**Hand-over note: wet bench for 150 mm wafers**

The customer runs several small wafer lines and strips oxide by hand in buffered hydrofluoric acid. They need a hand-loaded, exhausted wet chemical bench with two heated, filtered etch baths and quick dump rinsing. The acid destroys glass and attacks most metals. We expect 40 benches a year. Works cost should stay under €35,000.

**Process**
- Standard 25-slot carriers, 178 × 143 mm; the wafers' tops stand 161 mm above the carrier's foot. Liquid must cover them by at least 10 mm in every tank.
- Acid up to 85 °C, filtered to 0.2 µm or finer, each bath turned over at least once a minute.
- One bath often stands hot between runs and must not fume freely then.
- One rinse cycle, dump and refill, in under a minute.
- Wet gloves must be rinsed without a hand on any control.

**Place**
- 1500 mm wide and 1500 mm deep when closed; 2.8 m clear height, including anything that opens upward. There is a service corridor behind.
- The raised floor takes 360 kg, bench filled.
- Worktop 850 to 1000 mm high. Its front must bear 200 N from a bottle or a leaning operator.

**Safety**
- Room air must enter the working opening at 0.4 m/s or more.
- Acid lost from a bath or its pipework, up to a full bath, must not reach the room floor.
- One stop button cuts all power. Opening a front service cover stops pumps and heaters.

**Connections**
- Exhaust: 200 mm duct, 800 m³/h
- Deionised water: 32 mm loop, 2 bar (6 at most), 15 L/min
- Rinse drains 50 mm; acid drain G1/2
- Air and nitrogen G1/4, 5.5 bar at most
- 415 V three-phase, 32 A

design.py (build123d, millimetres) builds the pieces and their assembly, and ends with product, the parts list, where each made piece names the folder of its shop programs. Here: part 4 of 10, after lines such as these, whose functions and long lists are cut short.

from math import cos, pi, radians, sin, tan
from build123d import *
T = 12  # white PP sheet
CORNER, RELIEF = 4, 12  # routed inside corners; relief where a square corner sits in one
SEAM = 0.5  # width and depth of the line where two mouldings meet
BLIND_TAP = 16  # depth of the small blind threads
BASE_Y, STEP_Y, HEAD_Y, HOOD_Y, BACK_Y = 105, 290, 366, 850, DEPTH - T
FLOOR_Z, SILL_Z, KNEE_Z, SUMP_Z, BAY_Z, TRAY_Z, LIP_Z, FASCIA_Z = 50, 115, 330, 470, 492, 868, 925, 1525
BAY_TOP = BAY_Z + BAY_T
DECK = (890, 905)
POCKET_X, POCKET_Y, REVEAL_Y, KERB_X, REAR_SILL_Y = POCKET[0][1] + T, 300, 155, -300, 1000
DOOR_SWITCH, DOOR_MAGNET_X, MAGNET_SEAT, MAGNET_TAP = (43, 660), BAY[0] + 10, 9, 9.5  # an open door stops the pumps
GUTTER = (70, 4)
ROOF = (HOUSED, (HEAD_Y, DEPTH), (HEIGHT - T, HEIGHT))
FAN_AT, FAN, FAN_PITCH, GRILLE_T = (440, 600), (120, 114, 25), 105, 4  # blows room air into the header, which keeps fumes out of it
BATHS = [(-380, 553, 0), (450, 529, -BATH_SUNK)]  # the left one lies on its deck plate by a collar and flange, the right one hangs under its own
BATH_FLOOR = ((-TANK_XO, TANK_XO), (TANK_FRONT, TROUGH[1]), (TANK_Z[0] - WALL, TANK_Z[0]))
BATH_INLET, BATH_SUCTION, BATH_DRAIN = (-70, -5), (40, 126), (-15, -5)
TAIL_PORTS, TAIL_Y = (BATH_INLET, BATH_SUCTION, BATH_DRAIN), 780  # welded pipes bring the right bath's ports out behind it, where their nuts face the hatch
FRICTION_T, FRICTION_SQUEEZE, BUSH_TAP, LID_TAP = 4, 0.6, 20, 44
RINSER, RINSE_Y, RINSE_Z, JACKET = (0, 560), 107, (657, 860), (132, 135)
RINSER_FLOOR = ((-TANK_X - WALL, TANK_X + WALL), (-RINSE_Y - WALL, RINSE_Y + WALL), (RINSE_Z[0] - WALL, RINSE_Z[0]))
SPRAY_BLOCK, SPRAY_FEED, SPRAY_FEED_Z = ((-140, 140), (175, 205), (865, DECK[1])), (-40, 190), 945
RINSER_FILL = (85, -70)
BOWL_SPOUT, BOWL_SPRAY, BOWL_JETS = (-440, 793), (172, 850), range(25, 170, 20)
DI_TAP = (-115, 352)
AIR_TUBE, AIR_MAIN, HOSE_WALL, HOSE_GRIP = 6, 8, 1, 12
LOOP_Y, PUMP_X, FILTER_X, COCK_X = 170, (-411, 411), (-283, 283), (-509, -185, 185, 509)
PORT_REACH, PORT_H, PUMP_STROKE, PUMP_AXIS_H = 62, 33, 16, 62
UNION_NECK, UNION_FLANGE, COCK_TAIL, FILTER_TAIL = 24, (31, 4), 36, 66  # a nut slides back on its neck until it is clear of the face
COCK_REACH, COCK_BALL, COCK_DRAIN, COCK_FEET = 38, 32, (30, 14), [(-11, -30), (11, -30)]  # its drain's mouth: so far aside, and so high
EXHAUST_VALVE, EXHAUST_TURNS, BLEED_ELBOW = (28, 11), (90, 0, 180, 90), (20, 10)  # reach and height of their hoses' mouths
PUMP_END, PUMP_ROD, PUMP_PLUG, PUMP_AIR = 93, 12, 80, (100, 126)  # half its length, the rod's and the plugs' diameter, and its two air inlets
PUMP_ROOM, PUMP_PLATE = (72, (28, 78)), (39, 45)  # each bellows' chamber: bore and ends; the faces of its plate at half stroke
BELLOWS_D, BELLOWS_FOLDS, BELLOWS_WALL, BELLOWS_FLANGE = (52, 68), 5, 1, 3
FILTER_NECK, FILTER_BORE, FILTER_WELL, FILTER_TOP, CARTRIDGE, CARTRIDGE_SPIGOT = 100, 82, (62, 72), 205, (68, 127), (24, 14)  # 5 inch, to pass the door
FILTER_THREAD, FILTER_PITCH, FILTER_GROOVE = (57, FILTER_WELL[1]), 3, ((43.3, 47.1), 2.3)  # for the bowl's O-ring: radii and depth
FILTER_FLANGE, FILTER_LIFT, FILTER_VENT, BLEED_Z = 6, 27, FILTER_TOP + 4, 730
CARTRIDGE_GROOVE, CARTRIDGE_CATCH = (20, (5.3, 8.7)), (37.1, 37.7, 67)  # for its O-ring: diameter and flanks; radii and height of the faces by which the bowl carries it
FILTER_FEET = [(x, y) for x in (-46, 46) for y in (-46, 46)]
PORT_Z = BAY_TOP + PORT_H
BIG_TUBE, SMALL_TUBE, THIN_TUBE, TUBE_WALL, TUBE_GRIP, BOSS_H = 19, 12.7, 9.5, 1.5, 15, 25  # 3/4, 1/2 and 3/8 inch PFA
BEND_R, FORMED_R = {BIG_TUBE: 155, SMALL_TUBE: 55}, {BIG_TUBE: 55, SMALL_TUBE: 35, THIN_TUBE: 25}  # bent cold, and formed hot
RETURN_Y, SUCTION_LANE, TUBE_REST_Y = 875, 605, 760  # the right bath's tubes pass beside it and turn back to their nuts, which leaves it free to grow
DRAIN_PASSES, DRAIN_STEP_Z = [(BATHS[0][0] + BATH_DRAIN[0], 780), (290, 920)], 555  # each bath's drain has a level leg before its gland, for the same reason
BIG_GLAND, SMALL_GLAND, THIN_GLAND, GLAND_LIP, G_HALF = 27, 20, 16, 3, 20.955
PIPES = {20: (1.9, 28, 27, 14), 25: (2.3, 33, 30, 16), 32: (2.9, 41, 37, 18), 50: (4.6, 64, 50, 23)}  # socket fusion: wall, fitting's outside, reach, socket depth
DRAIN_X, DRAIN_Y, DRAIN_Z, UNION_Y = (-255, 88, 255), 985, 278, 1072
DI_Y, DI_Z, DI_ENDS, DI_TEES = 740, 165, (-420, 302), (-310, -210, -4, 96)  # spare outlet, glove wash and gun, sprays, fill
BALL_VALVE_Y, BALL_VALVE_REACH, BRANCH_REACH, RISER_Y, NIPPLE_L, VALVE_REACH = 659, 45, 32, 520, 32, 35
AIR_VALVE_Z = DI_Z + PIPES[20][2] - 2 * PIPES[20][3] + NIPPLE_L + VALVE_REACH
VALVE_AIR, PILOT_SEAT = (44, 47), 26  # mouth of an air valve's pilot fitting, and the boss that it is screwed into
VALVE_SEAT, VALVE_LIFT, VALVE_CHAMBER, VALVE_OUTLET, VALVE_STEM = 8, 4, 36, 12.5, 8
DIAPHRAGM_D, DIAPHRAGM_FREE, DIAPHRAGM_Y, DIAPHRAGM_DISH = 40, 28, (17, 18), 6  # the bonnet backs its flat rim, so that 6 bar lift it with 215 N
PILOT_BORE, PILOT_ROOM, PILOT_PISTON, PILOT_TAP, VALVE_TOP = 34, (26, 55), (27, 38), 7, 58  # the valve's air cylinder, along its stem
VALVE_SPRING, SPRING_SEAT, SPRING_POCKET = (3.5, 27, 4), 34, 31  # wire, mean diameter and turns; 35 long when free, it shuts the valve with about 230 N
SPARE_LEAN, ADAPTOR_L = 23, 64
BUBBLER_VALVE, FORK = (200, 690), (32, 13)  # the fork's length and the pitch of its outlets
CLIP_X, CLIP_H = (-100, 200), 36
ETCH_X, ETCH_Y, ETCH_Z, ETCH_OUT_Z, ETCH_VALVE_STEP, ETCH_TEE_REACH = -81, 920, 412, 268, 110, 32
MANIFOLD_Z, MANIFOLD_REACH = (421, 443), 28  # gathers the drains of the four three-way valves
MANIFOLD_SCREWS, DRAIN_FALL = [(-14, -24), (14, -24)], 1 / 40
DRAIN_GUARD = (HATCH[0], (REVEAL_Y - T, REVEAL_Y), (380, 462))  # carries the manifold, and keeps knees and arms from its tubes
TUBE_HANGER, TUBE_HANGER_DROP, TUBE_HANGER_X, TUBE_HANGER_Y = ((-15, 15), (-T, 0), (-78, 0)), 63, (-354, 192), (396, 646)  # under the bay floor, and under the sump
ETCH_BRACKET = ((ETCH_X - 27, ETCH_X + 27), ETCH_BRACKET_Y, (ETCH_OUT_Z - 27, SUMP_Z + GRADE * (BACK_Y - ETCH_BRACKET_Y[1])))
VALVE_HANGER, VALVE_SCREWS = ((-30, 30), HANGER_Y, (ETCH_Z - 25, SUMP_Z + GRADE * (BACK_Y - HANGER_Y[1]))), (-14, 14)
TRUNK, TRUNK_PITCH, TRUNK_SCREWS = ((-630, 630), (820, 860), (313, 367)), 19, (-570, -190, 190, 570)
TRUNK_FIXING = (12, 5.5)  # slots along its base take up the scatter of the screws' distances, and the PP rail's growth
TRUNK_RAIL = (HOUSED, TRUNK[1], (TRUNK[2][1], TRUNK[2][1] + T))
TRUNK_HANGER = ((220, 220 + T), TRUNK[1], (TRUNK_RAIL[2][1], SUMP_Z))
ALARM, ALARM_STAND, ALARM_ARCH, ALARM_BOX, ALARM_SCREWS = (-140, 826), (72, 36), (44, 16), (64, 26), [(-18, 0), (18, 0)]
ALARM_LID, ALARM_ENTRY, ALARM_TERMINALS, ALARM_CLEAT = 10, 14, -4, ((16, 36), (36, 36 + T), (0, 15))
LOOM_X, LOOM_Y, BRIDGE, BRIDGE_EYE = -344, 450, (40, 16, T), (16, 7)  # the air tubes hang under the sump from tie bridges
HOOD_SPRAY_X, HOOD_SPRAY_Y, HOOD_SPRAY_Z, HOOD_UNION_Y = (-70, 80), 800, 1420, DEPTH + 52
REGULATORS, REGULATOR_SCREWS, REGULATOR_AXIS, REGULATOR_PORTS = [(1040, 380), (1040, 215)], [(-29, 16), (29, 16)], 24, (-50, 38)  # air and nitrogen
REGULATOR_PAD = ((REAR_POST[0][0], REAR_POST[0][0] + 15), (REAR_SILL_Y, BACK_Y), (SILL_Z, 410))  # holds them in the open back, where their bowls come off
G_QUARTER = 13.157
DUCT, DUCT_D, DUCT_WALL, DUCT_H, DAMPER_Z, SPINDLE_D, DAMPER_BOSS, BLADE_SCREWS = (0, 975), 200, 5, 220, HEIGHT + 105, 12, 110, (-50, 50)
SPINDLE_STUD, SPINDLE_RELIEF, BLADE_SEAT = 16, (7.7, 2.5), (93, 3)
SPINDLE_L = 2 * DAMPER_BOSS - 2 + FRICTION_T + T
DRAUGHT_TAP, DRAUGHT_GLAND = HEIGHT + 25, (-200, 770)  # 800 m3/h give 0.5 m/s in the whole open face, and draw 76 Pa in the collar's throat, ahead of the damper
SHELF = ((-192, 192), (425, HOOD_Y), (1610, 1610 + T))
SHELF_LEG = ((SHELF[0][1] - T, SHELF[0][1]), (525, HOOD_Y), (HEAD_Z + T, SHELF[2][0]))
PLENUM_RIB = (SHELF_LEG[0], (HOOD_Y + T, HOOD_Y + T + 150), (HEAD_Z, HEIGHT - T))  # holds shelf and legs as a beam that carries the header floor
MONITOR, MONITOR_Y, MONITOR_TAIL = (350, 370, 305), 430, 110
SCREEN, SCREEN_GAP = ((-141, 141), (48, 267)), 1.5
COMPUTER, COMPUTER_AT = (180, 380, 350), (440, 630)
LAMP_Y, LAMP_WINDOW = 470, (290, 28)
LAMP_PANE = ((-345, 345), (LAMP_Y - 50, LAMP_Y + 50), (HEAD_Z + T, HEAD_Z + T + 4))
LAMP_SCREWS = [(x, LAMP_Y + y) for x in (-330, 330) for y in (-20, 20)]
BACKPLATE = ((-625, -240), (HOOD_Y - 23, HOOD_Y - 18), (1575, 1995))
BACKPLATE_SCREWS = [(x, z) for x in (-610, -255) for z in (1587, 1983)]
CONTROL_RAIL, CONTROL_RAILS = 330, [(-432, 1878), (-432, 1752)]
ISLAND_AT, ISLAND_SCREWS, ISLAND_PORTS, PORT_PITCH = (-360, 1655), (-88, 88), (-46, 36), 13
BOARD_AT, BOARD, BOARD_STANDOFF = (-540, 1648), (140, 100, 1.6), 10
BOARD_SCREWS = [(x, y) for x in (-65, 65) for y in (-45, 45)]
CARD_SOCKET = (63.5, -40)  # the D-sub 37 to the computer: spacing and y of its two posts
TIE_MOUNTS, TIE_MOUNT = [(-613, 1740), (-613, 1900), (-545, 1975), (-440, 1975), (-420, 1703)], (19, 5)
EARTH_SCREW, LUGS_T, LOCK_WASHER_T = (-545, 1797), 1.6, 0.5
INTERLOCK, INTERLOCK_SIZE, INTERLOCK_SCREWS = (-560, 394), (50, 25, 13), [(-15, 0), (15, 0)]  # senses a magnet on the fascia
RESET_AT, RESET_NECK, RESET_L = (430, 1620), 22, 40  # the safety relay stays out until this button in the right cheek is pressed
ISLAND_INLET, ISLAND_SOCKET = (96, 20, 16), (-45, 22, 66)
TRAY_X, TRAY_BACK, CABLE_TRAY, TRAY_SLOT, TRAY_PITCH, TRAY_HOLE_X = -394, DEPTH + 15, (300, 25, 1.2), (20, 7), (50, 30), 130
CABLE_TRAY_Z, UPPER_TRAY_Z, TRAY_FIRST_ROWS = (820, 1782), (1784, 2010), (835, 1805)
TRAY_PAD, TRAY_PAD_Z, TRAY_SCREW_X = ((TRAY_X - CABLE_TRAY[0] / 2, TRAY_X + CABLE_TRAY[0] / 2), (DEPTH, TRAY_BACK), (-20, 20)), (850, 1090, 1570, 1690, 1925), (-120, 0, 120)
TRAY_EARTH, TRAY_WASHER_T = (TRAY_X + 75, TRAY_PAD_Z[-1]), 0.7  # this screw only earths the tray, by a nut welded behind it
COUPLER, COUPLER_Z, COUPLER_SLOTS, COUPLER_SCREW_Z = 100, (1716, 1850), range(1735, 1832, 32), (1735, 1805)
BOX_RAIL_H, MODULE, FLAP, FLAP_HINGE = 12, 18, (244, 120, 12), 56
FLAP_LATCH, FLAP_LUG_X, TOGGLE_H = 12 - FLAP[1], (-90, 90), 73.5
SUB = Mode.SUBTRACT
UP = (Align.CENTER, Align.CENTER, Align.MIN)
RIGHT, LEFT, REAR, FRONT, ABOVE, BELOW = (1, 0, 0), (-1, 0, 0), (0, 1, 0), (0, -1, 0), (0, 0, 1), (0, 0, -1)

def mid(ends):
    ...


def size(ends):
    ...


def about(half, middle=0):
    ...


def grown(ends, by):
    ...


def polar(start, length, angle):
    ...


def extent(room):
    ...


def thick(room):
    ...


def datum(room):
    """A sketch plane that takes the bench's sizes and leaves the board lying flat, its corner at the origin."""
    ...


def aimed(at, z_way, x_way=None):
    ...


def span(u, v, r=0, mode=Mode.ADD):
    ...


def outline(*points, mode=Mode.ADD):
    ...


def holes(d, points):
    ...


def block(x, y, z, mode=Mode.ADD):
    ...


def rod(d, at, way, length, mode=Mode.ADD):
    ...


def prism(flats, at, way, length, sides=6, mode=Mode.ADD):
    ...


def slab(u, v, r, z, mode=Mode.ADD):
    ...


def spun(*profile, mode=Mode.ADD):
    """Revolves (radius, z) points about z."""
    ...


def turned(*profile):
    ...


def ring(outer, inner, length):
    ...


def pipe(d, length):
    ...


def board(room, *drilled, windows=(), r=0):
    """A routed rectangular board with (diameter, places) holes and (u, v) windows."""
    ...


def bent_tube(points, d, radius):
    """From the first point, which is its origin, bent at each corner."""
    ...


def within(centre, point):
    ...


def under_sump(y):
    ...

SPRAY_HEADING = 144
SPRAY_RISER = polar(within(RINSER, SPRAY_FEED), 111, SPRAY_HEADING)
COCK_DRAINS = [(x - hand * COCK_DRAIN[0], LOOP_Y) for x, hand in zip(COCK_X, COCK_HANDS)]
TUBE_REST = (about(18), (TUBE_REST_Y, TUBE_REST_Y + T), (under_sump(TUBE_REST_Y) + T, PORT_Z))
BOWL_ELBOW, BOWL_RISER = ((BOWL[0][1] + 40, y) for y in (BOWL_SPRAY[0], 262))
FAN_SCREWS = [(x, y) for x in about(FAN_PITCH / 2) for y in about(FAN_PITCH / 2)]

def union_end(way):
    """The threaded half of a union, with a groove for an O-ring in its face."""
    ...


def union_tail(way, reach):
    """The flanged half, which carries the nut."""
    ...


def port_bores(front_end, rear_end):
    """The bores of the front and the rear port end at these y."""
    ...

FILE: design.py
def make_drain_manifold():
    """Two inlets on each side; the outlet, at z = 0, faces the rear. All five tubes are fused in, so that no nut can weep in the open base."""
    front = REVEAL_Y - LOOP_Y
    with BuildPart() as part:
        slab(about(14), about(14), 4, (-14, size(MANIFOLD_Z) + 12))
        rod(20, (0, 0, 0), REAR, ETCH_TEE_REACH)
        block(about(23), (front, front + 8), (-33, -10))
        for x, z in MANIFOLD_SCREWS:
            rod(6.6, (x, front, z), REAR, 8, SUB)
        for z in (0, size(MANIFOLD_Z)):
            rod(15, (-MANIFOLD_REACH, 0, z), RIGHT, 2 * MANIFOLD_REACH)
            for way in (LEFT, RIGHT):
                rod(THIN_TUBE, (-way[0] * MANIFOLD_REACH, 0, z), way, HOSE_GRIP, SUB)
            rod(THIN_TUBE - 2 * TUBE_WALL, (-MANIFOLD_REACH, 0, z), RIGHT, 2 * MANIFOLD_REACH, SUB)
        rod(12, (0, 0, -6), ABOVE, size(MANIFOLD_Z) + 12, SUB)
        rod(SMALL_TUBE - 2 * TUBE_WALL, (0, 0, 0), REAR, ETCH_TEE_REACH, SUB)
        rod(SMALL_TUBE, (0, ETCH_TEE_REACH, 0), FRONT, TUBE_GRIP, SUB)
    return part.part


def make_bleed_elbow():
    reach, high = BLEED_ELBOW
    with BuildPart() as part:
        rod(5, (0, 0, -5), ABOVE, 5)
        prism(12, (0, 0, 0), ABOVE, 4)
        rod(11, (0, 0, 0), ABOVE, high + 6)
        rod(10, (0, 0, high), RIGHT, reach)
        rod(1.5, (0, 0, -5), ABOVE, high + 5, SUB)
        rod(4, (-2, 0, high), RIGHT, reach, SUB)
        rod(AIR_TUBE, (reach, 0, high), LEFT, HOSE_GRIP, SUB)
    return part.part


def make_pump_rod():
    """Links the plates of the two bellows, and is guided in the plugs; drawn at half stroke."""
    reach = PUMP_END + PUMP_STROKE / 2 + 2
    with BuildPart() as part:
        rod(PUMP_ROD, (-reach, 0, 0), RIGHT, 2 * reach)
        for way in (LEFT, RIGHT):
            rod(BELLOWS_D[1], (way[0] * PUMP_PLATE[0], 0, 0), way, size(PUMP_PLATE))
            rod(30, (way[0] * (PUMP_PLATE[1] + BELLOWS_WALL), 0, 0), way, 6)  # clamps the bellows' end to the plate
    return part.part


def make_filter():
    """The filter's head: acid rises from the front port round the cartridge, and leaves through its core to the rear."""
    (floor, top), (spigot, deep), ((inner, outer), sunk) = FILTER_WELL, CARTRIDGE_SPIGOT, FILTER_GROOVE
    with BuildPart() as part:
        slab(about(55), about(55), 6, (0, 8))
        rod(FILTER_NECK, (0, 0, 0), ABOVE, top)
        union_tail(FRONT, FILTER_TAIL)
        union_end(REAR)
        port_bores(-27, -9)
        rod(FILTER_BORE - 2, (0, 0, floor), ABOVE, top, SUB)
        spun((inner, top), (outer, top), (outer, top - sunk), (inner, top - sunk), mode=SUB)
        rod(spigot, (0, 0, floor), BELOW, deep, SUB)
        for d, y in ((14, 0), (12, -33)):
            rod(d, (0, y, PORT_H), ABOVE, top, SUB)
        for p in FILTER_FEET:
            rod(6.6, (*p, 0), ABOVE, 8, SUB)
    return part.part


def catches(*profile):
    """Four short arcs of this (radius, z) section."""
    for turn in range(35, 360, 90):
        with BuildSketch(Plane.XZ.rotated((0, 0, turn))) as section:
            outline(*profile)
        revolve(section.sketch, Axis.Z, 20)


def make_filter_bowl():
    """The cartridge snaps into its skirt, so that both lift off the head as one and come out through the door; an eighth of a turn parts them. Air bleeds from its crown."""
    barb, _, ledge_z = CARTRIDGE_CATCH
    (floor, top), flange, bore, spigot = FILTER_WELL, FILTER_NECK / 2 - 2, FILTER_BORE / 2, FILTER_BORE / 2 - 1.1
    ceiling = floor + 4 + CARTRIDGE[1]
    with BuildPart() as part:
        spun((spigot, top - 8), (spigot, top), (flange, top), (flange, top + FILTER_FLANGE), (bore + 3, top + FILTER_FLANGE), (bore + 3, ceiling - 4), (30, FILTER_TOP), (8, FILTER_TOP),
             (8, FILTER_VENT), (0, FILTER_VENT), (0, ceiling), (8, ceiling), (8, FILTER_TOP - 4), (28, FILTER_TOP - 4), (bore - 1, ceiling - 5), (bore - 1, top + FILTER_FLANGE),
             (spigot - 2, top), (spigot - 2, top - 8))
        catches((spigot - 2, top - 8), (spigot - 1, top - 8), (spigot - 1, ledge_z), (barb, ledge_z))
        rod(5, (0, 0, FILTER_VENT), BELOW, 12, SUB)
        rod(3, (-9, 0, FILTER_TOP - 6), RIGHT, 18, SUB)
    return part.part


def make_filter_ring():
    """Turned by its ribs, it draws the bowl down on its seal."""
    (floor, top), neck, lip = FILTER_THREAD, FILTER_NECK / 2, FILTER_BORE / 2 + 3.3
    with BuildPart() as part:
        spun((neck, floor), (neck + 4, floor), (neck + 4, top + 2 * FILTER_FLANGE), (lip, top + 2 * FILTER_FLANGE), (lip, top + FILTER_FLANGE), (neck, top + FILTER_FLANGE))
        with Locations((0, 0, floor)), PolarLocations(neck + 4, 12):
            Box(4, 5, size(FILTER_THREAD) + FILTER_FLANGE, align=UP)
    return part.part


def make_filter_cartridge():
    """Pleated membrane between two caps, on a hollow spigot that stands on z = 0."""
    (d, high), (spigot, deep) = CARTRIDGE, CARTRIDGE_SPIGOT
    (root, (low, top)), (_, lug, ledge_z) = CARTRIDGE_GROOVE, CARTRIDGE_CATCH
    foot, lug_z = deep + 4, ledge_z - FILTER_WELL[0] + deep
    with BuildPart() as part:
        rod(spigot - 0.2, (0, 0, 0), ABOVE, foot)
        spun((root / 2, low), (spigot, low), (spigot, top), (root / 2, top), mode=SUB)
        with BuildSketch(Plane.XY.offset(foot)):
            outline(*[polar((0, 0), d / 2 - (1, 12)[k % 2], 7.5 * k) for k in range(48)])
        extrude(amount=high)
        for z, way in ((foot, ABOVE), (foot + high, BELOW)):
            rod(d, (0, 0, z), way, 8)
        catches((d / 2 - 1, lug_z), (lug, lug_z), (lug - 1, lug_z + 4), (d / 2 - 1, lug_z + 4))
        rod(root - 6, (0, 0, 0), ABOVE, foot + high - 8, SUB)
    return part.part


PUMPS, FILTERS = ([Pos(x, LOOP_Y, BAY_TOP) * Rot(0, 0, turn) for x, turn in zip(places, turns)] for places, turns in ((PUMP_X, (90, -90)), (FILTER_X, (-90, 90))))
PUMP_ENDS = [pump * aimed((0, 0, PUMP_AXIS_H), way, (0, way[0], 0)) for pump in PUMPS for way in (LEFT, RIGHT)]
BATH_PORT_Z = BATH_FLOOR[2][0] - BOSS_H + TUBE_GRIP
RISER_Z = AIR_VALVE_Z + VALVE_REACH - TUBE_GRIP
BATH_ELBOWS = [(within(BATHS[0], port), heading) for port, heading in ((BATH_SUCTION, 200), (BATH_INLET, -25))]  # under the left bath
TAIL_X, TAIL_STOP = [BATHS[1][0] + x for x, _ in TAIL_PORTS], TAIL_Y + BOSS_H - TUBE_GRIP
ETCH_VALVE_X = about(ETCH_VALVE_STEP, ETCH_X)


def rising(point, low, high):
    return [(*point, low), (*point, high)]


def to_bath(k):
    """Level from a three-way valve, in one bend."""
    x, (at, heading) = COCK_X[k], BATH_ELBOWS[k]
    return [(*point, PORT_Z) for point in ((x, LOOP_Y + COCK_REACH - TUBE_GRIP), polar(at, (x - at[0]) / cos(radians(heading)), heading), polar(at, BOSS_H, heading))]


def to_tail(k, *detour):
    """Level from a three-way valve, past the right bath and back to its nut."""
    way = [(COCK_X[k], LOOP_Y + COCK_REACH - TUBE_GRIP), *detour]
    return [(*point, PORT_Z) for point in (*way, (way[-1][0], RETURN_Y), (TAIL_X[k - 2], RETURN_Y), (TAIL_X[k - 2], TAIL_STOP))]


def drain_rise(x):
    """How far a drain tube lies above its inlet in the manifold."""
    return DRAIN_FALL * (abs(x - ETCH_X) - MANIFOLD_REACH - TUBE_GRIP)


def to_manifold(k):
    at, z = COCK_DRAINS[k], MANIFOLD_Z[k in (1, 2)]
    return [*rising(at, BAY_TOP + COCK_DRAIN[1] + HOSE_GRIP, z + drain_rise(at[0])), *[(about(MANIFOLD_REACH + out, ETCH_X)[at[0] > ETCH_X], LOOP_Y, z) for out in (TUBE_GRIP, -HOSE_GRIP)]]


LOOP_LINES = ["Left suction tube", "Left feed tube", "Right feed tube", "Right suction tube"]
LOOP_DRAINS = ["Left pump drain tube", "Left filter drain tube", "Right filter drain tube", "Right pump drain tube"]
FORMED_LINES = [*LOOP_LINES[2:], *LOOP_DRAINS, "Left drain tube", "Right drain tube"]

# Each PFA line: its corners and diameter
LINES = {
    **{name: (to_bath(k), BIG_TUBE) for k, name in enumerate(LOOP_LINES[:2])},
    "Right feed tube": (to_tail(2), BIG_TUBE),
    "Right suction tube": (to_tail(3, (COCK_X[3], 340), (SUCTION_LANE, 520)), BIG_TUBE),
    **{name: (to_manifold(k), THIN_TUBE) for k, name in enumerate(LOOP_DRAINS)},
    "Manifold tube": ([(ETCH_X, y, z) for y, z in ((LOOP_Y + ETCH_TEE_REACH - TUBE_GRIP, MANIFOLD_Z[0]), (LOOP_Y + 90, MANIFOLD_Z[0]), (ETCH_Y - 90, ETCH_Z), (ETCH_Y - ETCH_TEE_REACH + TUBE_GRIP, ETCH_Z))], SMALL_TUBE),
    "Left drain tube": ([*rising(within(BATHS[0], BATH_DRAIN), BATH_PORT_Z, DRAIN_STEP_Z), *rising(DRAIN_PASSES[0], DRAIN_STEP_Z, ETCH_Z),
                         *[(x, ETCH_Y, ETCH_Z) for x in (DRAIN_PASSES[0][0], ETCH_VALVE_X[0] - VALVE_REACH + TUBE_GRIP)]], SMALL_TUBE),
    "Right drain tube": ([*[(TAIL_X[2], y, PORT_Z) for y in (TAIL_STOP, ETCH_Y)], *rising(DRAIN_PASSES[1], PORT_Z, ETCH_Z), (ETCH_VALVE_X[1] + VALVE_REACH - TUBE_GRIP, ETCH_Y, ETCH_Z)], SMALL_TUBE),
    "Gun tube": ([(DI_TEES[1], RISER_Y - ETCH_TEE_REACH + TUBE_GRIP, DI_Z), (DI_TEES[1], 420, DI_Z), *rising(DI_TAP, DI_Z, DECK[1] - T + TUBE_GRIP)], SMALL_TUBE),
    "Glove wash tube": ([*rising((DI_TEES[1], RISER_Y), RISER_Z, 420), *rising(BOWL_RISER, 420, BOWL_SPRAY[1]), (*within(BOWL_ELBOW, (0, ETCH_TEE_REACH - TUBE_GRIP)), BOWL_SPRAY[1])], SMALL_TUBE),
    "Spray tube": ([*rising((DI_TEES[2], RISER_Y), RISER_Z, 380), *rising(SPRAY_RISER, 380, SPRAY_FEED_Z), (*polar(within(RINSER, SPRAY_FEED), 30, SPRAY_HEADING), SPRAY_FEED_Z)], SMALL_TUBE),
    "Fill tube": ([*rising((DI_TEES[3], RISER_Y), RISER_Z, 320), *rising(within(RINSER, RINSER_FILL), 420, RINSER_FLOOR[2][0] - BOSS_H + TUBE_GRIP)], SMALL_TUBE),
}


def line(name):
    """A PFA line in its place."""
    points, d = LINES[name]
    return Pos(points[0]) * bent_tube(points, d, (FORMED_R if name in FORMED_LINES else BEND_R)[d])


def make_etch_outlet_tube():
    return ring(SMALL_TUBE, SMALL_TUBE - 2 * TUBE_WALL, ETCH_Z - ETCH_OUT_Z - 2 * (ETCH_TEE_REACH - TUBE_GRIP))


def make_etch_link_tube():
    return ring(SMALL_TUBE, SMALL_TUBE - 2 * TUBE_WALL, ETCH_VALVE_STEP - VALVE_REACH - ETCH_TEE_REACH + 2 * TUBE_GRIP)


def make_tube_rest():
    with BuildPart() as part:
        with BuildSketch(datum(TUBE_REST)):
            span(*extent(TUBE_REST))
            holes(BIG_TUBE + 1, [(0, PORT_Z + 0.5)])
        extrude(amount=T)
    return part.part


def make_drain_guard():
    return board(DRAIN_GUARD, (6, [within((ETCH_X, MANIFOLD_Z[0]), p) for p in MANIFOLD_SCREWS]))


def make_tube_hanger():
    return board(TUBE_HANGER, (14, [(0, -TUBE_HANGER_DROP)]))


# ---- Pipework: natural PP, socket fused
def stop_of(d):
    """From a fitting's middle to the end of the pipe in it."""
    return PIPES[d][2] - PIPES[d][3]


def fitting(*arms):
    """A moulded fitting; each arm is its way, the pipe's diameter, wall, the fitting's outside, reach and socket depth."""
    with BuildPart() as part:
        Sphere(arms[0][3] / 2 + 0.5, rotation=(20, 30, 0))
        for way, _, _, outside, reach, _ in arms:
            rod(outside, Vector(way) * 3, way, reach - 3)
        Sphere(arms[0][1] / 2 - arms[0][2] + 0.5, rotation=(20, 30, 0), mode=SUB)
        for way, d, wall, outside, reach, depth in arms:
            rod(d - 2 * wall, Vector(way), way, reach, SUB)
            rod(d, Vector(way) * (reach - depth), way, depth, SUB)
    return part.part


def elbow(d):
    return fitting((RIGHT, d, *PIPES[d]), (ABOVE, d, *PIPES[d]))


def make_water_tee():
    return fitting((RIGHT, 32, *PIPES[32]), (LEFT, 32, *PIPES[32]), (FRONT, 20, *PIPES[20][:2], BRANCH_REACH, PIPES[20][3]))


def make_etch_tee():
    return fitting(*[(way, SMALL_TUBE, TUBE_WALL, 24, ETCH_TEE_REACH, TUBE_GRIP) for way in (RIGHT, LEFT, FRONT, BELOW)])


def make_tube_elbow():
    return fitting((RIGHT, 20, *PIPES[20]), (ABOVE, SMALL_TUBE, TUBE_WALL, 24, ETCH_TEE_REACH, TUBE_GRIP))


def make_gun_tee():
    return fitting((REAR, 20, *PIPES[20]), (ABOVE, 20, *PIPES[20]), (FRONT, SMALL_TUBE, TUBE_WALL, 24, ETCH_TEE_REACH, TUBE_GRIP))


def make_spare_corner():
    return fitting(*[(way, 20, *PIPES[20]) for way in (REAR, ABOVE, LEFT)])


def make_spare_adaptor():
    """From a d20 spigot to G1/2 female; its shoulder is z = 0."""
    wall, outside, _, depth = PIPES[20]
    with BuildPart() as part:
        spun((0, -depth), (10, -depth), (10, 0), (outside / 2, 0), (outside / 2, 24), (17, 28), (17, ADAPTOR_L), (0, ADAPTOR_L))
        prism(35, (0, 0, 30), ABOVE, 18, 8)
        Hole(10 - wall)
        rod(G_HALF, (0, 0, ADAPTOR_L), BELOW, BLIND_TAP, SUB)
    return part.part


def make_spare_stopper():
    with BuildPart() as part:
        rod(G_HALF, (0, 0, 1), BELOW, T + 1)
        prism(13, (0, 0, 0), ABOVE, 14, 4)
    return part.part


def make_spare_barb():
    with BuildPart() as part:
        spun((0, -T), (G_HALF / 2, -T), (G_HALF / 2, 6), *[(8 - 0.6 * (k // 2) - 1.2 * (k % 2), 6 + 7 * ((k + 1) // 2)) for k in range(12)], (0, 48))
        Hole(2.5)
    return part.part


def ribbed_nut(d, at, way, length):
    """A moulded union nut with six pairs of ribs."""
    with BuildSketch(Plane(aimed(at, way))) as section:
        Circle(d / 2)
        for start in about(5):
            with PolarLocations(d / 2, 6, start):
                Circle(0.025 * d)
    extrude(section.sketch, length)


def union(d):
    wall, outside, _, depth = PIPES[d]
    half = depth + 12
    with BuildPart() as part:
        rod(outside, (0, 0, -half), ABOVE, 2 * half)
        ribbed_nut(1.44 * outside, (0, 0, -half / 2), ABOVE, half - 4)
        with Locations((0, 0, half / 2 - 4)):
            Cone(0.68 * outside, 0.62 * outside, 4, align=UP)
        Hole(d / 2 - wall)
        rod(d, (0, 0, half), BELOW, depth, SUB)
        rod(d, (0, 0, -half), ABOVE, depth, SUB)
    return part.part


WATER_RUN = (DI_ENDS[0], *DI_TEES, DI_ENDS[1])


def water_main(k):
    return pipe(32, WATER_RUN[k + 1] - WATER_RUN[k] - 2 * stop_of(32))


def make_return_end_pipe():
    return water_main(0)


def make_short_main_pipe():
    return water_main(1)


def make_long_main_pipe():
    return water_main(2)


def make_water_stub():
    return pipe(32, UNION_Y - 12 - DI_Y - stop_of(32))


def make_nipple():
    return pipe(20, NIPPLE_L)


def make_branch_pipe():
    return pipe(20, BALL_VALVE_Y - BALL_VALVE_REACH + PIPES[20][3] - RISER_Y - stop_of(20))


def make_down_pipe():
    return pipe(50, under_sump(DRAIN_Y + GUTTER[0] / 2) + T - GUTTER[1] - DRAIN_Z - stop_of(50))


def make_drain_stub():
    return pipe(50, UNION_Y - 12 - DRAIN_Y - stop_of(50))


def make_hood_feed_pipe():
    return pipe(25, HOOD_UNION_Y - 12 - HOOD_SPRAY_Y - stop_of(25))


def make_hood_cross_pipe():
    return pipe(25, size(HOOD_SPRAY_X) - 2 * stop_of(25))


def make_hood_nozzle():
    return turned((4, 0), (12.5, 0), (12.5, 16), (17, 16), (17, 26), (10, 28), (10, 36), (15, 38), (15, 40), (4, 40))


def make_ball_valve_body():
    """The flow runs along y."""
    with BuildPart() as part:
        rod(28, (0, -BALL_VALVE_REACH, 0), REAR, 2 * BALL_VALVE_REACH)
        rod(38, (0, -20, 0), REAR, 40)
        for y in (-36, 18):
            ribbed_nut(46, (0, y, 0), REAR, 18)
        rod(22, (0, 0, 0), ABOVE, 28)
        Sphere(13.6, mode=SUB)
        rod(15, (0, -BALL_VALVE_REACH, 0), REAR, 2 * BALL_VALVE_REACH, SUB)
        rod(9.2, (0, 0, 0), ABOVE, 28, SUB)
        for way in (FRONT, REAR):
            rod(20, (0, way[1] * (BALL_VALVE_REACH - PIPES[20][3]), 0), way, PIPES[20][3], SUB)
    return part.part

def make_ball_valve_handle():
    """With stem and ball; drawn shut."""
    with BuildPart() as part:
        with BuildSketch(Plane.XZ) as grip:
            outline((-36, 50), (26, 50), (25, 59), (0, 61), (-34, 59))
            fillet(grip.vertices().filter_by_position(Axis.Y, 55, 60), 3)
        extrude(amount=7, both=True)
        Sphere(13.5)
        spun((0, 0), (4.5, 0), (4.5, 33), (11, 33), (12, 54), (0, 54))
        for x in about(6):
            block(about(1, x), about(3), (58, 64))  # lugs that turn the seat's bush
        rod(15, (-15, 0, 0), RIGHT, 30, SUB)
    return part.part


def make_ball_valve_latch():
    """The sprung slide under the handle, with its eye for a padlock."""
    with BuildPart() as part:
        rod(20, (0, 0, 28.2), ABOVE, 4.8)
        with BuildSketch(Plane.XZ):
            outline((-31, 50), (-31, 42), (-14, 42), (-13, 30), (13, 30), (14, 42), (21, 42), (21, 50))
            holes(4.5, [(-26, 46)])
        extrude(amount=2, both=True)
        spun((0, 0), (4.5, 0), (4.5, 33), (11, 33), (12, 54), (0, 54), mode=SUB)
    return part.part


def air_valve(inlet, depth, outlet=SMALL_TUBE, bore=9.5):
    """A diaphragm valve's body: the flow runs along z and rises through the seat; the air cylinder stands toward +y."""
    low, high = PILOT_ROOM
    duct_x = PILOT_BORE / 2 + 3.5
    with BuildPart() as part:
        block(about(22), about(20), about(22))
        rod(28, (0, 0, -VALVE_REACH), ABOVE, 2 * VALVE_REACH)
        ribbed_nut(58, (0, 20, 0), REAR, 16)
        with Locations(aimed((0, 36, 0), REAR)):
            Cone(25, 22, VALVE_TOP - 36, align=UP)
        rod(14, (0, VALVE_AIR[1], 0), RIGHT, PILOT_SEAT)
        rod(inlet, (0, 0, -VALVE_REACH), ABOVE, depth, SUB)
        rod(outlet, (0, 0, VALVE_REACH), BELOW, TUBE_GRIP, SUB)
        for z, way in ((0, BELOW), (VALVE_OUTLET, ABOVE)):
            rod(bore, (0, 0, z), way, VALVE_REACH, SUB)
            rod(bore + 0.5, (0, VALVE_SEAT, z), FRONT, VALVE_SEAT + bore / 2 + 0.5, SUB)
        rod(VALVE_CHAMBER, (0, VALVE_SEAT, 0), REAR, DIAPHRAGM_Y[0] - VALVE_SEAT, SUB)
        rod(DIAPHRAGM_FREE, (0, DIAPHRAGM_Y[1], 0), REAR, low - 4 - DIAPHRAGM_Y[1], SUB)
        rod(DIAPHRAGM_D, (0, DIAPHRAGM_Y[0], 0), REAR, size(DIAPHRAGM_Y), SUB)
        rod(2, (0, low - 6, 0), LEFT, 32, SUB)  # vents the dry side of the diaphragm, and shows a leak
        rod(VALVE_STEM + 0.1, (0, DIAPHRAGM_Y[1], 0), REAR, VALVE_TOP, SUB)
        rod(PILOT_BORE, (0, low, 0), REAR, high - low, SUB)
        rod(2, (0, high, VALVE_STEM), REAR, VALVE_TOP - high, SUB)  # vents the spring's room
        rod(5, (PILOT_SEAT, VALVE_AIR[1], 0), LEFT, PILOT_TAP, SUB)
        rod(2, (duct_x, low, 0), REAR, VALVE_AIR[1] - low, SUB)
        block((PILOT_BORE / 2 - 2, duct_x + 1.5), (low, low + 1.5), about(1.5), SUB)  # air under the piston
        for z in VALVE_SCREWS:
            rod(5, (0, -20, z), REAR, 10, SUB)
    return part.part


def make_valve_poppet():
    """Along z from the flow's axis, drawn shut: head, neck for the diaphragm, piston, and the pin that shows when it is open."""
    wet, dry = (y - DIAPHRAGM_DISH for y in DIAPHRAGM_Y)
    (under, over), stem, piston = PILOT_PISTON, VALVE_STEM / 2, PILOT_BORE / 2 - 0.05
    return turned((0, VALVE_SEAT), (7, VALVE_SEAT), (7, wet), (stem, wet), (stem, dry), (7, dry), (7, dry + 2), (stem, dry + 2), (stem, under), (piston, under),
                  (piston, over), (SPRING_POCKET / 2, over), (SPRING_POCKET / 2, SPRING_SEAT), (stem, SPRING_SEAT), (stem, VALVE_TOP), (0, VALVE_TOP))


def make_valve_diaphragm():
    """Clamped at its rim; its dish flattens as the poppet lifts."""
    wet = [(VALVE_STEM / 2, -DIAPHRAGM_DISH), (7.5, -DIAPHRAGM_DISH), (DIAPHRAGM_FREE / 2, 0), (DIAPHRAGM_D / 2, 0)]
    return turned(*[(r, DIAPHRAGM_Y[0] + z) for r, z in wet], *[(r, DIAPHRAGM_Y[1] + z) for r, z in wet[::-1]])


def make_valve_spring():
    """As fitted, with ground ends."""
    wire, mean, turns = VALVE_SPRING
    fitted = PILOT_ROOM[1] - SPRING_SEAT
    with BuildPart() as part:
        with BuildLine() as coil:
            Helix(fitted / turns, fitted, mean / 2)
        with BuildSketch(Plane(coil.line @ 0, z_dir=coil.line % 0)):
            Circle(wire / 2)
        sweep(path=coil.wire(), is_frenet=True)
        block(about(mean), about(mean), (0, fitted), Mode.INTERSECT)
    return part.part


def make_bubbler_valve():
    return air_valve(AIR_TUBE, TUBE_GRIP, AIR_TUBE, AIR_TUBE - 2 * HOSE_WALL)


def make_water_valve():
    return air_valve(20, PIPES[20][3])


def make_etch_valve():
    return air_valve(SMALL_TUBE, TUBE_GRIP)


def make_valve_hanger():
    return board(VALVE_HANGER, (5.5, [(x, ETCH_Z) for x in VALVE_SCREWS]))


def make_etch_bracket():
    with BuildPart() as part:
        with BuildSketch(datum(ETCH_BRACKET)):
            span(ETCH_BRACKET[0], (ETCH_OUT_Z, ETCH_BRACKET[2][1]))
            with Locations((ETCH_X, ETCH_OUT_Z)):
                Circle(size(ETCH_BRACKET[0]) / 2)
                Circle(14, mode=SUB)
        extrude(amount=thick(ETCH_BRACKET))
    return part.part


def make_etch_socket():
    """Takes the plant's drain line: G1/2 female."""
    spigot, g_half = ETCH_Y + stop_of(20) - ETCH_BRACKET[1][1], G_HALF / 2
    return turned((5, spigot), (10, spigot), (10, -T), (14, -T), (14, 0), (19, 0), (19, 22), (17, 24), (g_half, 24), (g_half, 8), (5, 8))


def make_pipe_post():
    high = DI_Z - CLIP_H - FLOOR_Z
    with BuildPart() as part:
        Box(15, 40, high, align=UP)
        rod(5, (0, 0, high), BELOW, BLIND_TAP, SUB)
    return part.part


def make_pipe_clip():
    with BuildPart() as part:
        with BuildSketch(Plane.YZ):
            Circle(20)
            span(about(14), (-CLIP_H, 0))
            Circle(16, mode=SUB)
            span(about(14.5), (0, 30), mode=SUB)
        extrude(amount=8, both=True)
        rod(5.5, (0, 0, -CLIP_H), ABOVE, CLIP_H, SUB)
        rod(11, (0, 0, 5 - CLIP_H), ABOVE, CLIP_H, SUB)
    return part.part


def make_tie_bridge():
    length, high, wide = BRIDGE
    with BuildPart() as part:
        with BuildSketch():
            outline((-length / 2, 0), (length / 2, 0), (length / 2 - 5, high), (5 - length / 2, high))
            with Locations((0, high / 2)):
                SlotOverall(*BRIDGE_EYE, mode=SUB)
        extrude(amount=wide / 2, both=True)
    return part.part


def make_trunking_rail():
    return board(TRUNK_RAIL, (5, [(x, mid(TRUNK[1])) for x in TRUNK_SCREWS]))


def make_trunking_hanger():
    with BuildPart() as part:
        with BuildSketch(datum(TRUNK_HANGER)):
            outline(*[(y, TRUNK_RAIL[2][1]) for y in TRUNK[1]], *[(y, under_sump(y)) for y in TRUNK[1][::-1]])
        extrude(amount=T)
    return part.part


def make_trunking():
    """Hangs by its base, which is z = 0."""
    wide, deep = size(TRUNK[1]), size(TRUNK[2])
    with BuildPart() as part:
        block(TRUNK[0], about(wide / 2), (2 - deep, 0))
        block(TRUNK[0], about(wide / 2 - 2), (-deep, -2), SUB)
        with BuildSketch(Plane.XZ):
            with Locations((0, -27)), GridLocations(TRUNK_PITCH, 0, size(TRUNK[0]) // TRUNK_PITCH - 1, 1):
                SlotOverall(32, 9, rotation=90)
                Rectangle(2, deep, align=(Align.CENTER, Align.MAX))
        extrude(amount=wide, both=True, mode=SUB)
        with BuildSketch(), Locations(*[(x, 0) for x in TRUNK_SCREWS]):
            SlotOverall(*TRUNK_FIXING)
        extrude(amount=-2, mode=SUB)
    return part.part


def make_trunking_lid():
    wide = size(TRUNK[1])
    with BuildPart() as part:
        block(TRUNK[0], about(wide / 2 + 1.5), (0, 8))
        block(TRUNK[0], about(wide / 2), (2, 8), SUB)
    return part.part


def make_alarm_stand():
    wide, high = ALARM_STAND
    with BuildPart() as part:
        Box(wide, wide, high, align=UP)
        Box(ALARM_ARCH[0], wide, ALARM_ARCH[1], align=UP, mode=SUB)
        Box(wide, *ALARM_ARCH, align=UP, mode=SUB)
        with Locations(*ALARM_SCREWS):
            Hole(2.25)
        Hole(10)
    return part.part


def make_alarm_cleat():
    return board(ALARM_CLEAT)


def make_sump_alarm():
    """Its two electrodes reach down from the terminals to just above the floor."""
    wide, high = ALARM_BOX
    with BuildPart() as part:
        slab(about(wide / 2), about(wide / 2), 6, (0, high))
        chamfer(part.edges().group_by(Axis.Z)[-1], 0.6)
        slab(about(wide / 2 - 3), (3 - wide / 2, wide / 2 - T), 3, (3, high), SUB)
        block(about(9), (-18, ALARM_TERMINALS), (0, ALARM_ENTRY + 6))
        for x in about(5):
            rod(3, (x, ALARM_TERMINALS - 1, 0), BELOW, ALARM_STAND[1] - 2)
        for p in ALARM_SCREWS:
            rod(10, (*p, 0), ABOVE, 14)
            rod(4, (*p, 0), ABOVE, 12, SUB)
        rod(16, (0, wide / 2, ALARM_ENTRY), FRONT, T, SUB)
    return part.part


def make_sump_alarm_lid():
    half = ALARM_BOX[0] / 2
    with BuildPart() as part:
        slab(about(half), about(half), 6, (0, ALARM_LID))
        fillet(part.edges().group_by(Axis.Z)[-1], 2)
        chamfer(part.edges().group_by(Axis.Z)[0], 0.6)
        slab(about(half - 3), about(half - 3), 3, (0, ALARM_LID - 3), SUB)
    return part.part


# ---- Exhaust collar and damper
def make_exhaust_collar():
    with BuildPart() as part:
        add(ring(DUCT_D, DUCT_D - 2 * DUCT_WALL, DUCT_H))
        rod(20, (0, -DUCT_D, DAMPER_Z - ROOF[2][0]), REAR, 2 * DUCT_D, SUB)
        rod(5, (0, 0, DRAUGHT_TAP - ROOF[2][0]), FRONT, DUCT_D, SUB)
    return part.part


def make_damper_boss():
    bore, out = SPINDLE_D / 2 + 0.1, DAMPER_BOSS - DUCT_D / 2
    return turned((bore, -DUCT_WALL), (10, -DUCT_WALL), (10, 0), (15, 0), (15, out), (bore, out))


def make_damper_spindle():
    """Along x, with a flat for the blade and an M10 end for two nuts that lock each other."""
    with BuildPart() as part:
        rod(SPINDLE_D, (2 - DAMPER_BOSS, 0, 0), RIGHT, SPINDLE_L)
        rod(SPINDLE_RELIEF[0], (2 - DAMPER_BOSS, 0, 0), LEFT, SPINDLE_STUD)
        rod(10, (2 - DAMPER_BOSS - SPINDLE_STUD, 0, 0), RIGHT, SPINDLE_STUD - SPINDLE_RELIEF[1])
        chamfer(part.edges().sort_by(Axis.X)[0], 1)
        block(about(BLADE_SEAT[0]), about(10), (BLADE_SEAT[1], 10), SUB)
        for x in BLADE_SCREWS:
            rod(4, (x, 0, -10), ABOVE, 20, SUB)
    return part.part


def make_damper_blade():
    with BuildPart() as part:
        with BuildSketch():
            Circle(92.5)
            holes(4.5, [(x, 0) for x in BLADE_SCREWS])
        extrude(amount=4)
    return part.part


def make_damper_lever():
    with BuildPart() as part:
        with BuildSketch():
            with Locations((30, 0)):
                SlotCenterToCenter(60, 28)
            Circle(SPINDLE_D / 2, mode=SUB)
        extrude(amount=T)
    return part.part


def make_damper_friction_washer():
    return ring(28, SPINDLE_D + 0.4, FRICTION_T)


# ---- Controls in the header
def make_monitor_shelf():
    return board(SHELF)


def make_shelf_leg():
    return board(SHELF_LEG)


def make_plenum_rib():
    return board(PLENUM_RIB)


def make_monitor():
    wide, deep, high = MONITOR
    with BuildPart() as part:
        with BuildSketch(Plane.XZ):
            span(about(wide / 2), (0, high), 10)
        extrude(amount=-150)
        with BuildSketch(Plane.XZ.offset(-150)):
            span(about(wide / 2 - 8), (0, high - 8), 10)
        with BuildSketch(Plane.XZ.offset(-deep)):
            span(about(MONITOR_TAIL), (0, high - 80), 10)
        loft()
        with BuildSketch(Plane.XZ):
            span(*SCREEN, 12)
        extrude(amount=-10, mode=SUB)
    return part.part


def make_monitor_screen():
    with BuildPart() as part:
        slab(*[grown(ends, -SCREEN_GAP) for ends in SCREEN], 12 - SCREEN_GAP, (-10, -6))
    return part.part


def make_computer():
    wide, deep, high = COMPUTER
    with BuildPart() as part:
        Box(wide, deep, high, align=UP)
        for z in (high - 60, high - 110):
            block(about(74), (-deep / 2, 2 - deep / 2), (z, z + 42), SUB)
        for z in range(30, 110, 12):
            block(about(60), (-deep / 2, 3 - deep / 2), (z, z + 5), SUB)
    return part.part


def fan_plate(high):
    slab(about(FAN[0] / 2), about(FAN[0] / 2), 6, (0, high))
    rod(FAN[1], (0, 0, 0), ABOVE, high, SUB)
    for p in FAN_SCREWS:
        rod(4.5, (*p, 0), ABOVE, high, SUB)


def make_header_fan():
    wide, bore, high = FAN
    with BuildPart() as part:
        fan_plate(high)
        rod(42, (0, 0, 0), ABOVE, high - 2)
        with PolarLocations(0, 2, 45, 180):
            Box(wide, 5, 3, align=UP)
        with Locations((0, 0, high / 2 + 1)), PolarLocations(35, 7):
            Box(36, 26, 1.5, rotation=(35, 0, 0))
    return part.part


def make_intake_grille():
    """Keeps fingers out of the fan."""
    with BuildPart() as part:
        fan_plate(GRILLE_T)
        with GridLocations(8, 0, 13, 1):
            Box(2, FAN[0], GRILLE_T, align=UP)
    return part.part


def make_lamp_pane():
    return board(LAMP_PANE, (5.5, LAMP_SCREWS), r=CORNER)


def make_lamp():
    with BuildPart() as part:
        block(about(340), about(34), (0, 1))
        block(about(315), about(34), (0, 34))
        block(about(275), about(32), (0, 24), SUB)
        rod(16, (-275, 0, 12), RIGHT, 550)
        for x, y in LAMP_SCREWS:
            rod(5.5, (x, y - LAMP_Y, 0), ABOVE, 1, SUB)
    return part.part


def rail_holes(length):
    return about(length / 2 - 5)


def make_backplate():
    rails = [(x + step, z) for x, z in CONTROL_RAILS for step in rail_holes(CONTROL_RAIL)]
    island = [(ISLAND_AT[0] + step, ISLAND_AT[1]) for step in ISLAND_SCREWS]
    return board(BACKPLATE, (5.5, BACKPLATE_SCREWS), (4, [*rails, *island, EARTH_SCREW]), (3, [within(BOARD_AT, p) for p in BOARD_SCREWS]), r=CORNER)


def make_backplate_boss():
    return ring(20, 5, HOOD_Y - BACKPLATE[1][1])


def din_rail(length):
    """35 x 7.5 top-hat rail."""
    half = [(13.5, 0), (13.5, 6.5), (17.5, 6.5), (17.5, 7.5), (12.5, 7.5), (12.5, 1)]
    with BuildPart() as part:
        with BuildSketch(Plane.YZ):
            outline(*half, *[(-y, z) for y, z in half[::-1]])
        extrude(amount=length / 2, both=True)
        for x in rail_holes(length):
            rod(4.5, (x, 0, 0), ABOVE, 1, SUB)
    return part.part


def din_device(wide, high, deep, nose, shoulder, ways=1):
    """A module for a 35 mm rail along x, whose face is at z = 5.5; terminals at +y and -y."""
    with BuildPart() as part:
        Box(wide, high, shoulder + 5.5, align=UP)
        Box(wide, nose, deep + 5.5, align=UP)
        Box(wide, 33.6, 5.5, align=UP, mode=SUB)
        block(about(wide), about(17.6), (4.3, 5.5), SUB)
        with Locations((0, 0, 0.55 * shoulder + 5.5)), GridLocations(wide / ways, high, ways, 2):
            Box(min(wide / ways, MODULE) / 2, 16, 8, mode=SUB)
    return part.part


def modular(modules, ways=None):
    return (modules * MODULE, 85, 68, 45, 44, ways or modules)


def breaker(modules, ways=None):
    """Each pole is a moulding of its own, with a rounded cheek each side of its toggle."""
    case, poles = din_device(*modular(modules, ways)), 1 if ways else modules
    first = (1 - modules) * MODULE / 2
    with BuildPart() as part:
        add(case)
        with Locations(*[(first + k * MODULE + x, -6, TOGGLE_H - 4) for k in range(poles) for x in about(7)]):
            Cylinder(7, 3, rotation=(0, 90, 0))
        for k in range(1, poles):
            block(about(SEAM / 2, first + (k - 0.5) * MODULE), about(23), (TOGGLE_H - SEAM, TOGGLE_H), SUB)
    return part.part


def toggle(poles):
    with BuildPart() as part:
        block(about(poles * MODULE / 2 - 1), (-20, -13), (4, 9))
        if poles == 2:
            slab(about(11), (-22, -15), 2, (6, 9))  # finger lip
        with Locations((0, -12, 2.5)), GridLocations(MODULE, 0, poles, 1):
            Box(10, 14, 5)
    return part.part


def make_release():
    """Trips the breaker beside it, and shows that by its toggle."""
    case, lever = breaker(1, 2), toggle(1)
    with BuildPart() as part:
        add(case)
        with Locations((0, 0, TOGGLE_H)):
            add(lever)
    return part.part


def make_earth_leakage_block():
    """With its reset toggle and test key."""
    case, lever = breaker(3, 4), toggle(1)
    with BuildPart() as part:
        add(case)
        with Locations((-MODULE, 0, TOGGLE_H)):
            add(lever)
        block(about(4), about(6, -9), (TOGGLE_H, TOGGLE_H + 3))
    return part.part


def make_valve_island():
    """Nine valves; the dump valve and the pumps take two ports each. A pump's valve vents both of them when neither of its coils is fed."""
    with BuildPart() as part:
        block(about(96), about(32), (0, 6))
        block(about(80), (-54, 32), (0, 26))
        with Locations((0, 0, 26)), GridLocations(16, 0, 9, 1):
            Box(15, 76, 30, align=UP)
        with Locations((0, ISLAND_PORTS[0])), GridLocations(PORT_PITCH, 0, 12, 1):
            Cylinder(5, ISLAND_PORTS[1], align=UP)
        rod(12, ISLAND_INLET, LEFT, 16)
        block(about(22, ISLAND_SOCKET[0]), about(9, ISLAND_SOCKET[1]), (56, ISLAND_SOCKET[2]))
        for x in ISLAND_SCREWS:
            rod(4.5, (x, 0, 0), ABOVE, 6, SUB)
    return part.part


def make_interface_board():
    with BuildPart() as part:
        with BuildSketch():
            Rectangle(*BOARD[:2])
            holes(3.2, BOARD_SCREWS + [(x, CARD_SOCKET[1]) for x in about(CARD_SOCKET[0] / 2)])
        extrude(amount=BOARD[2])
    return part.part


def make_tie_mount():
    wide, high = TIE_MOUNT
    with BuildPart() as part:
        slab(about(wide / 2), about(wide / 2), 2, (0, 2))
        block(about(5), about(5), (2, high))
        block(about(2), about(5), (2, high - 1.5), SUB)
        block(about(5), about(2), (2, high - 1.5), SUB)
    return part.part


def make_safety_switch():
    wide, deep, high = INTERLOCK_SIZE
    with BuildPart() as part:
        slab(about(wide / 2), about(deep / 2), 2, (0, high))
        with Locations(*INTERLOCK_SCREWS):
            Hole(2.75)
    return part.part


def serrated_washer(bore, d, high):
    with BuildPart() as part:
        with BuildSketch():
            Circle(d / 2)
            Circle(bore / 2, mode=SUB)
            with PolarLocations(d / 2, 11):
                Rectangle(d / 5, 0.4, mode=SUB)
        extrude(amount=high)
    return part.part


def make_fascia_magnet():
    wide, _, high = INTERLOCK_SIZE
    with BuildPart() as part:
        slab(about(wide / 2), (2, high), 2, (0, high))
    return part.part


def make_door_magnet():
    wide, _, high = INTERLOCK_SIZE
    with BuildPart() as part:
        slab(about(wide / 2), about(high / 2), 2, (0, high))
        with Locations(*[(*p, high) for p in INTERLOCK_SCREWS]):
            CounterBoreHole(2.25, 4.25, high - MAGNET_SEAT)
    return part.part


def make_reset_button():
    neck = RESET_NECK / 2
    return turned((0, -RESET_L), (neck - 1, -RESET_L), (neck - 1, -20), (neck, -20), (neck, 0), (neck + 2, 0), (neck + 2, 3), (neck - 2, 3), (neck - 2, 5), (0, 5))


def make_regulator_pad():
    return board(REGULATOR_PAD, (5, [within(at, p) for at in REGULATORS for p in REGULATOR_SCREWS]))


def make_regulator():
    """Lock-out valve, filter, regulator and gauge on a wall bracket, which is z = 0; the gas flows along x, and y is up."""
    inlet, outlet = REGULATOR_PORTS
    with BuildPart() as part:
        slab(about(36), (-12, 24), 3, (0, 3))
        block(about(20), about(20), (3, REGULATOR_AXIS + 20))
        rod(20, (inlet, 0, REGULATOR_AXIS), RIGHT, -inlet)
        rod(14, (inlet + 20, 0, REGULATOR_AXIS), ABOVE, 16)
        block(about(8, inlet + 20), about(2), (REGULATOR_AXIS + 16, REGULATOR_AXIS + 30))
        rod(7, (inlet + 20, -2, REGULATOR_AXIS + 23), REAR, 4, SUB)  # for a padlock
        rod(28, (0, 20, REGULATOR_AXIS), REAR, 16)
        prism(30, (0, 36, REGULATOR_AXIS), REAR, 24, 12)
        rod(34, (0, -20, REGULATOR_AXIS), FRONT, 52)
        rod(10, (0, -72, REGULATOR_AXIS), FRONT, 12)
        rod(40, (0, 0, REGULATOR_AXIS + 20), ABOVE, 20)
        prism(14, (outlet, 0, REGULATOR_AXIS), LEFT, outlet - 20)
        rod(6, (outlet, 0, REGULATOR_AXIS), LEFT, outlet - inlet, SUB)
        rod(AIR_MAIN, (outlet, 0, REGULATOR_AXIS), LEFT, HOSE_GRIP, SUB)
        rod(G_QUARTER, (inlet, 0, REGULATOR_AXIS), RIGHT, T, SUB)
        for p in REGULATOR_SCREWS:
            rod(5.5, (*p, 0), ABOVE, 3, SUB)
    return part.part


def make_nitrogen_fork():
    """Its stem plugs into the regulator as far as z = 0."""
    length, pitch = FORK
    with BuildPart() as part:
        with BuildSketch():
            SlotCenterToCenter(pitch, 12)
        extrude(amount=length)
        rod(AIR_MAIN, (0, 0, 0), BELOW, HOSE_GRIP)
        rod(4, (0, 0, -HOSE_GRIP), ABOVE, HOSE_GRIP + 6, SUB)
        block(about(pitch / 2 + 2.5), about(2.5), (4, 8), SUB)
        for x in about(pitch / 2):
            rod(4, (x, 0, 6), ABOVE, length, SUB)
            rod(AIR_TUBE, (x, 0, length), BELOW, HOSE_GRIP, SUB)
    return part.part


def make_standoff():
    with BuildPart() as part:
        prism(5.5, (0, 0, 0), ABOVE, BOARD_STANDOFF)
        rod(3, (0, 0, 0), BELOW, 6)
        rod(3, (0, 0, BOARD_STANDOFF), BELOW, 7, SUB)
    return part.part


# ---- Cable tray and distribution box on the back
TRAY_SCREWS = [(x, z) for z in TRAY_PAD_Z[:3] for x in TRAY_SCREW_X[::2]] + [(TRAY_SCREW_X[-1], TRAY_PAD_Z[-1])]
COUPLER_X = 2.5 * TRAY_PITCH[0]
COUPLER_SCREWS = [(x, z) for z in COUPLER_SCREW_Z for x in about(COUPLER_X, TRAY_X)]


def make_tray_pad():
    return board(TRAY_PAD, (6, [(TRAY_X + x, 0) for x in TRAY_SCREW_X]), (16, [(TRAY_EARTH[0], 0)]))


def tray_length(ends, first_row, screws):
    """Lies on z = 0 from its lower end; x runs as seen from behind."""
    (wide, flange, t), (across_pitch, pitch) = CABLE_TRAY, TRAY_PITCH
    rows = range(first_row - ends[0], size(ends) - 10, pitch)
    with BuildPart() as part:
        with BuildSketch(Plane.XZ):
            span(about(wide / 2), (0, 2 * flange), 2 * t)
            span(about(wide / 2 - t), (t, 2 * flange), t, SUB)
            span(about(wide), (flange, 3 * flange), mode=SUB)
        extrude(amount=-size(ends))
        with BuildSketch():
            for k, count in enumerate((6, 5)):
                with Locations(*[(0, y) for y in rows[k::2]]), GridLocations(across_pitch, 0, count, 1):
                    SlotOverall(*TRAY_SLOT)
            with Locations(*[(x, y) for x in about(TRAY_HOLE_X) for y in rows[1::2]], *[(-x, z - ends[0]) for x, z in screws]):
                Circle(TRAY_SLOT[1] / 2)
        extrude(amount=t, mode=SUB)
        with BuildSketch(Plane.YZ), Locations(*[(y, flange / 2 + t) for y in rows]):
            SlotOverall(*TRAY_SLOT)
        extrude(amount=wide, both=True, mode=SUB)
    return part.part


def make_cable_tray():
    return tray_length(CABLE_TRAY_Z, TRAY_FIRST_ROWS[0], TRAY_SCREWS[:-1] + [(x, TRAY_PAD_Z[3]) for x in TRAY_SCREW_X[:2]])


def make_upper_cable_tray():
    return tray_length(UPPER_TRAY_Z, TRAY_FIRST_ROWS[1], [(TRAY_SCREW_X[1], TRAY_PAD_Z[4])])
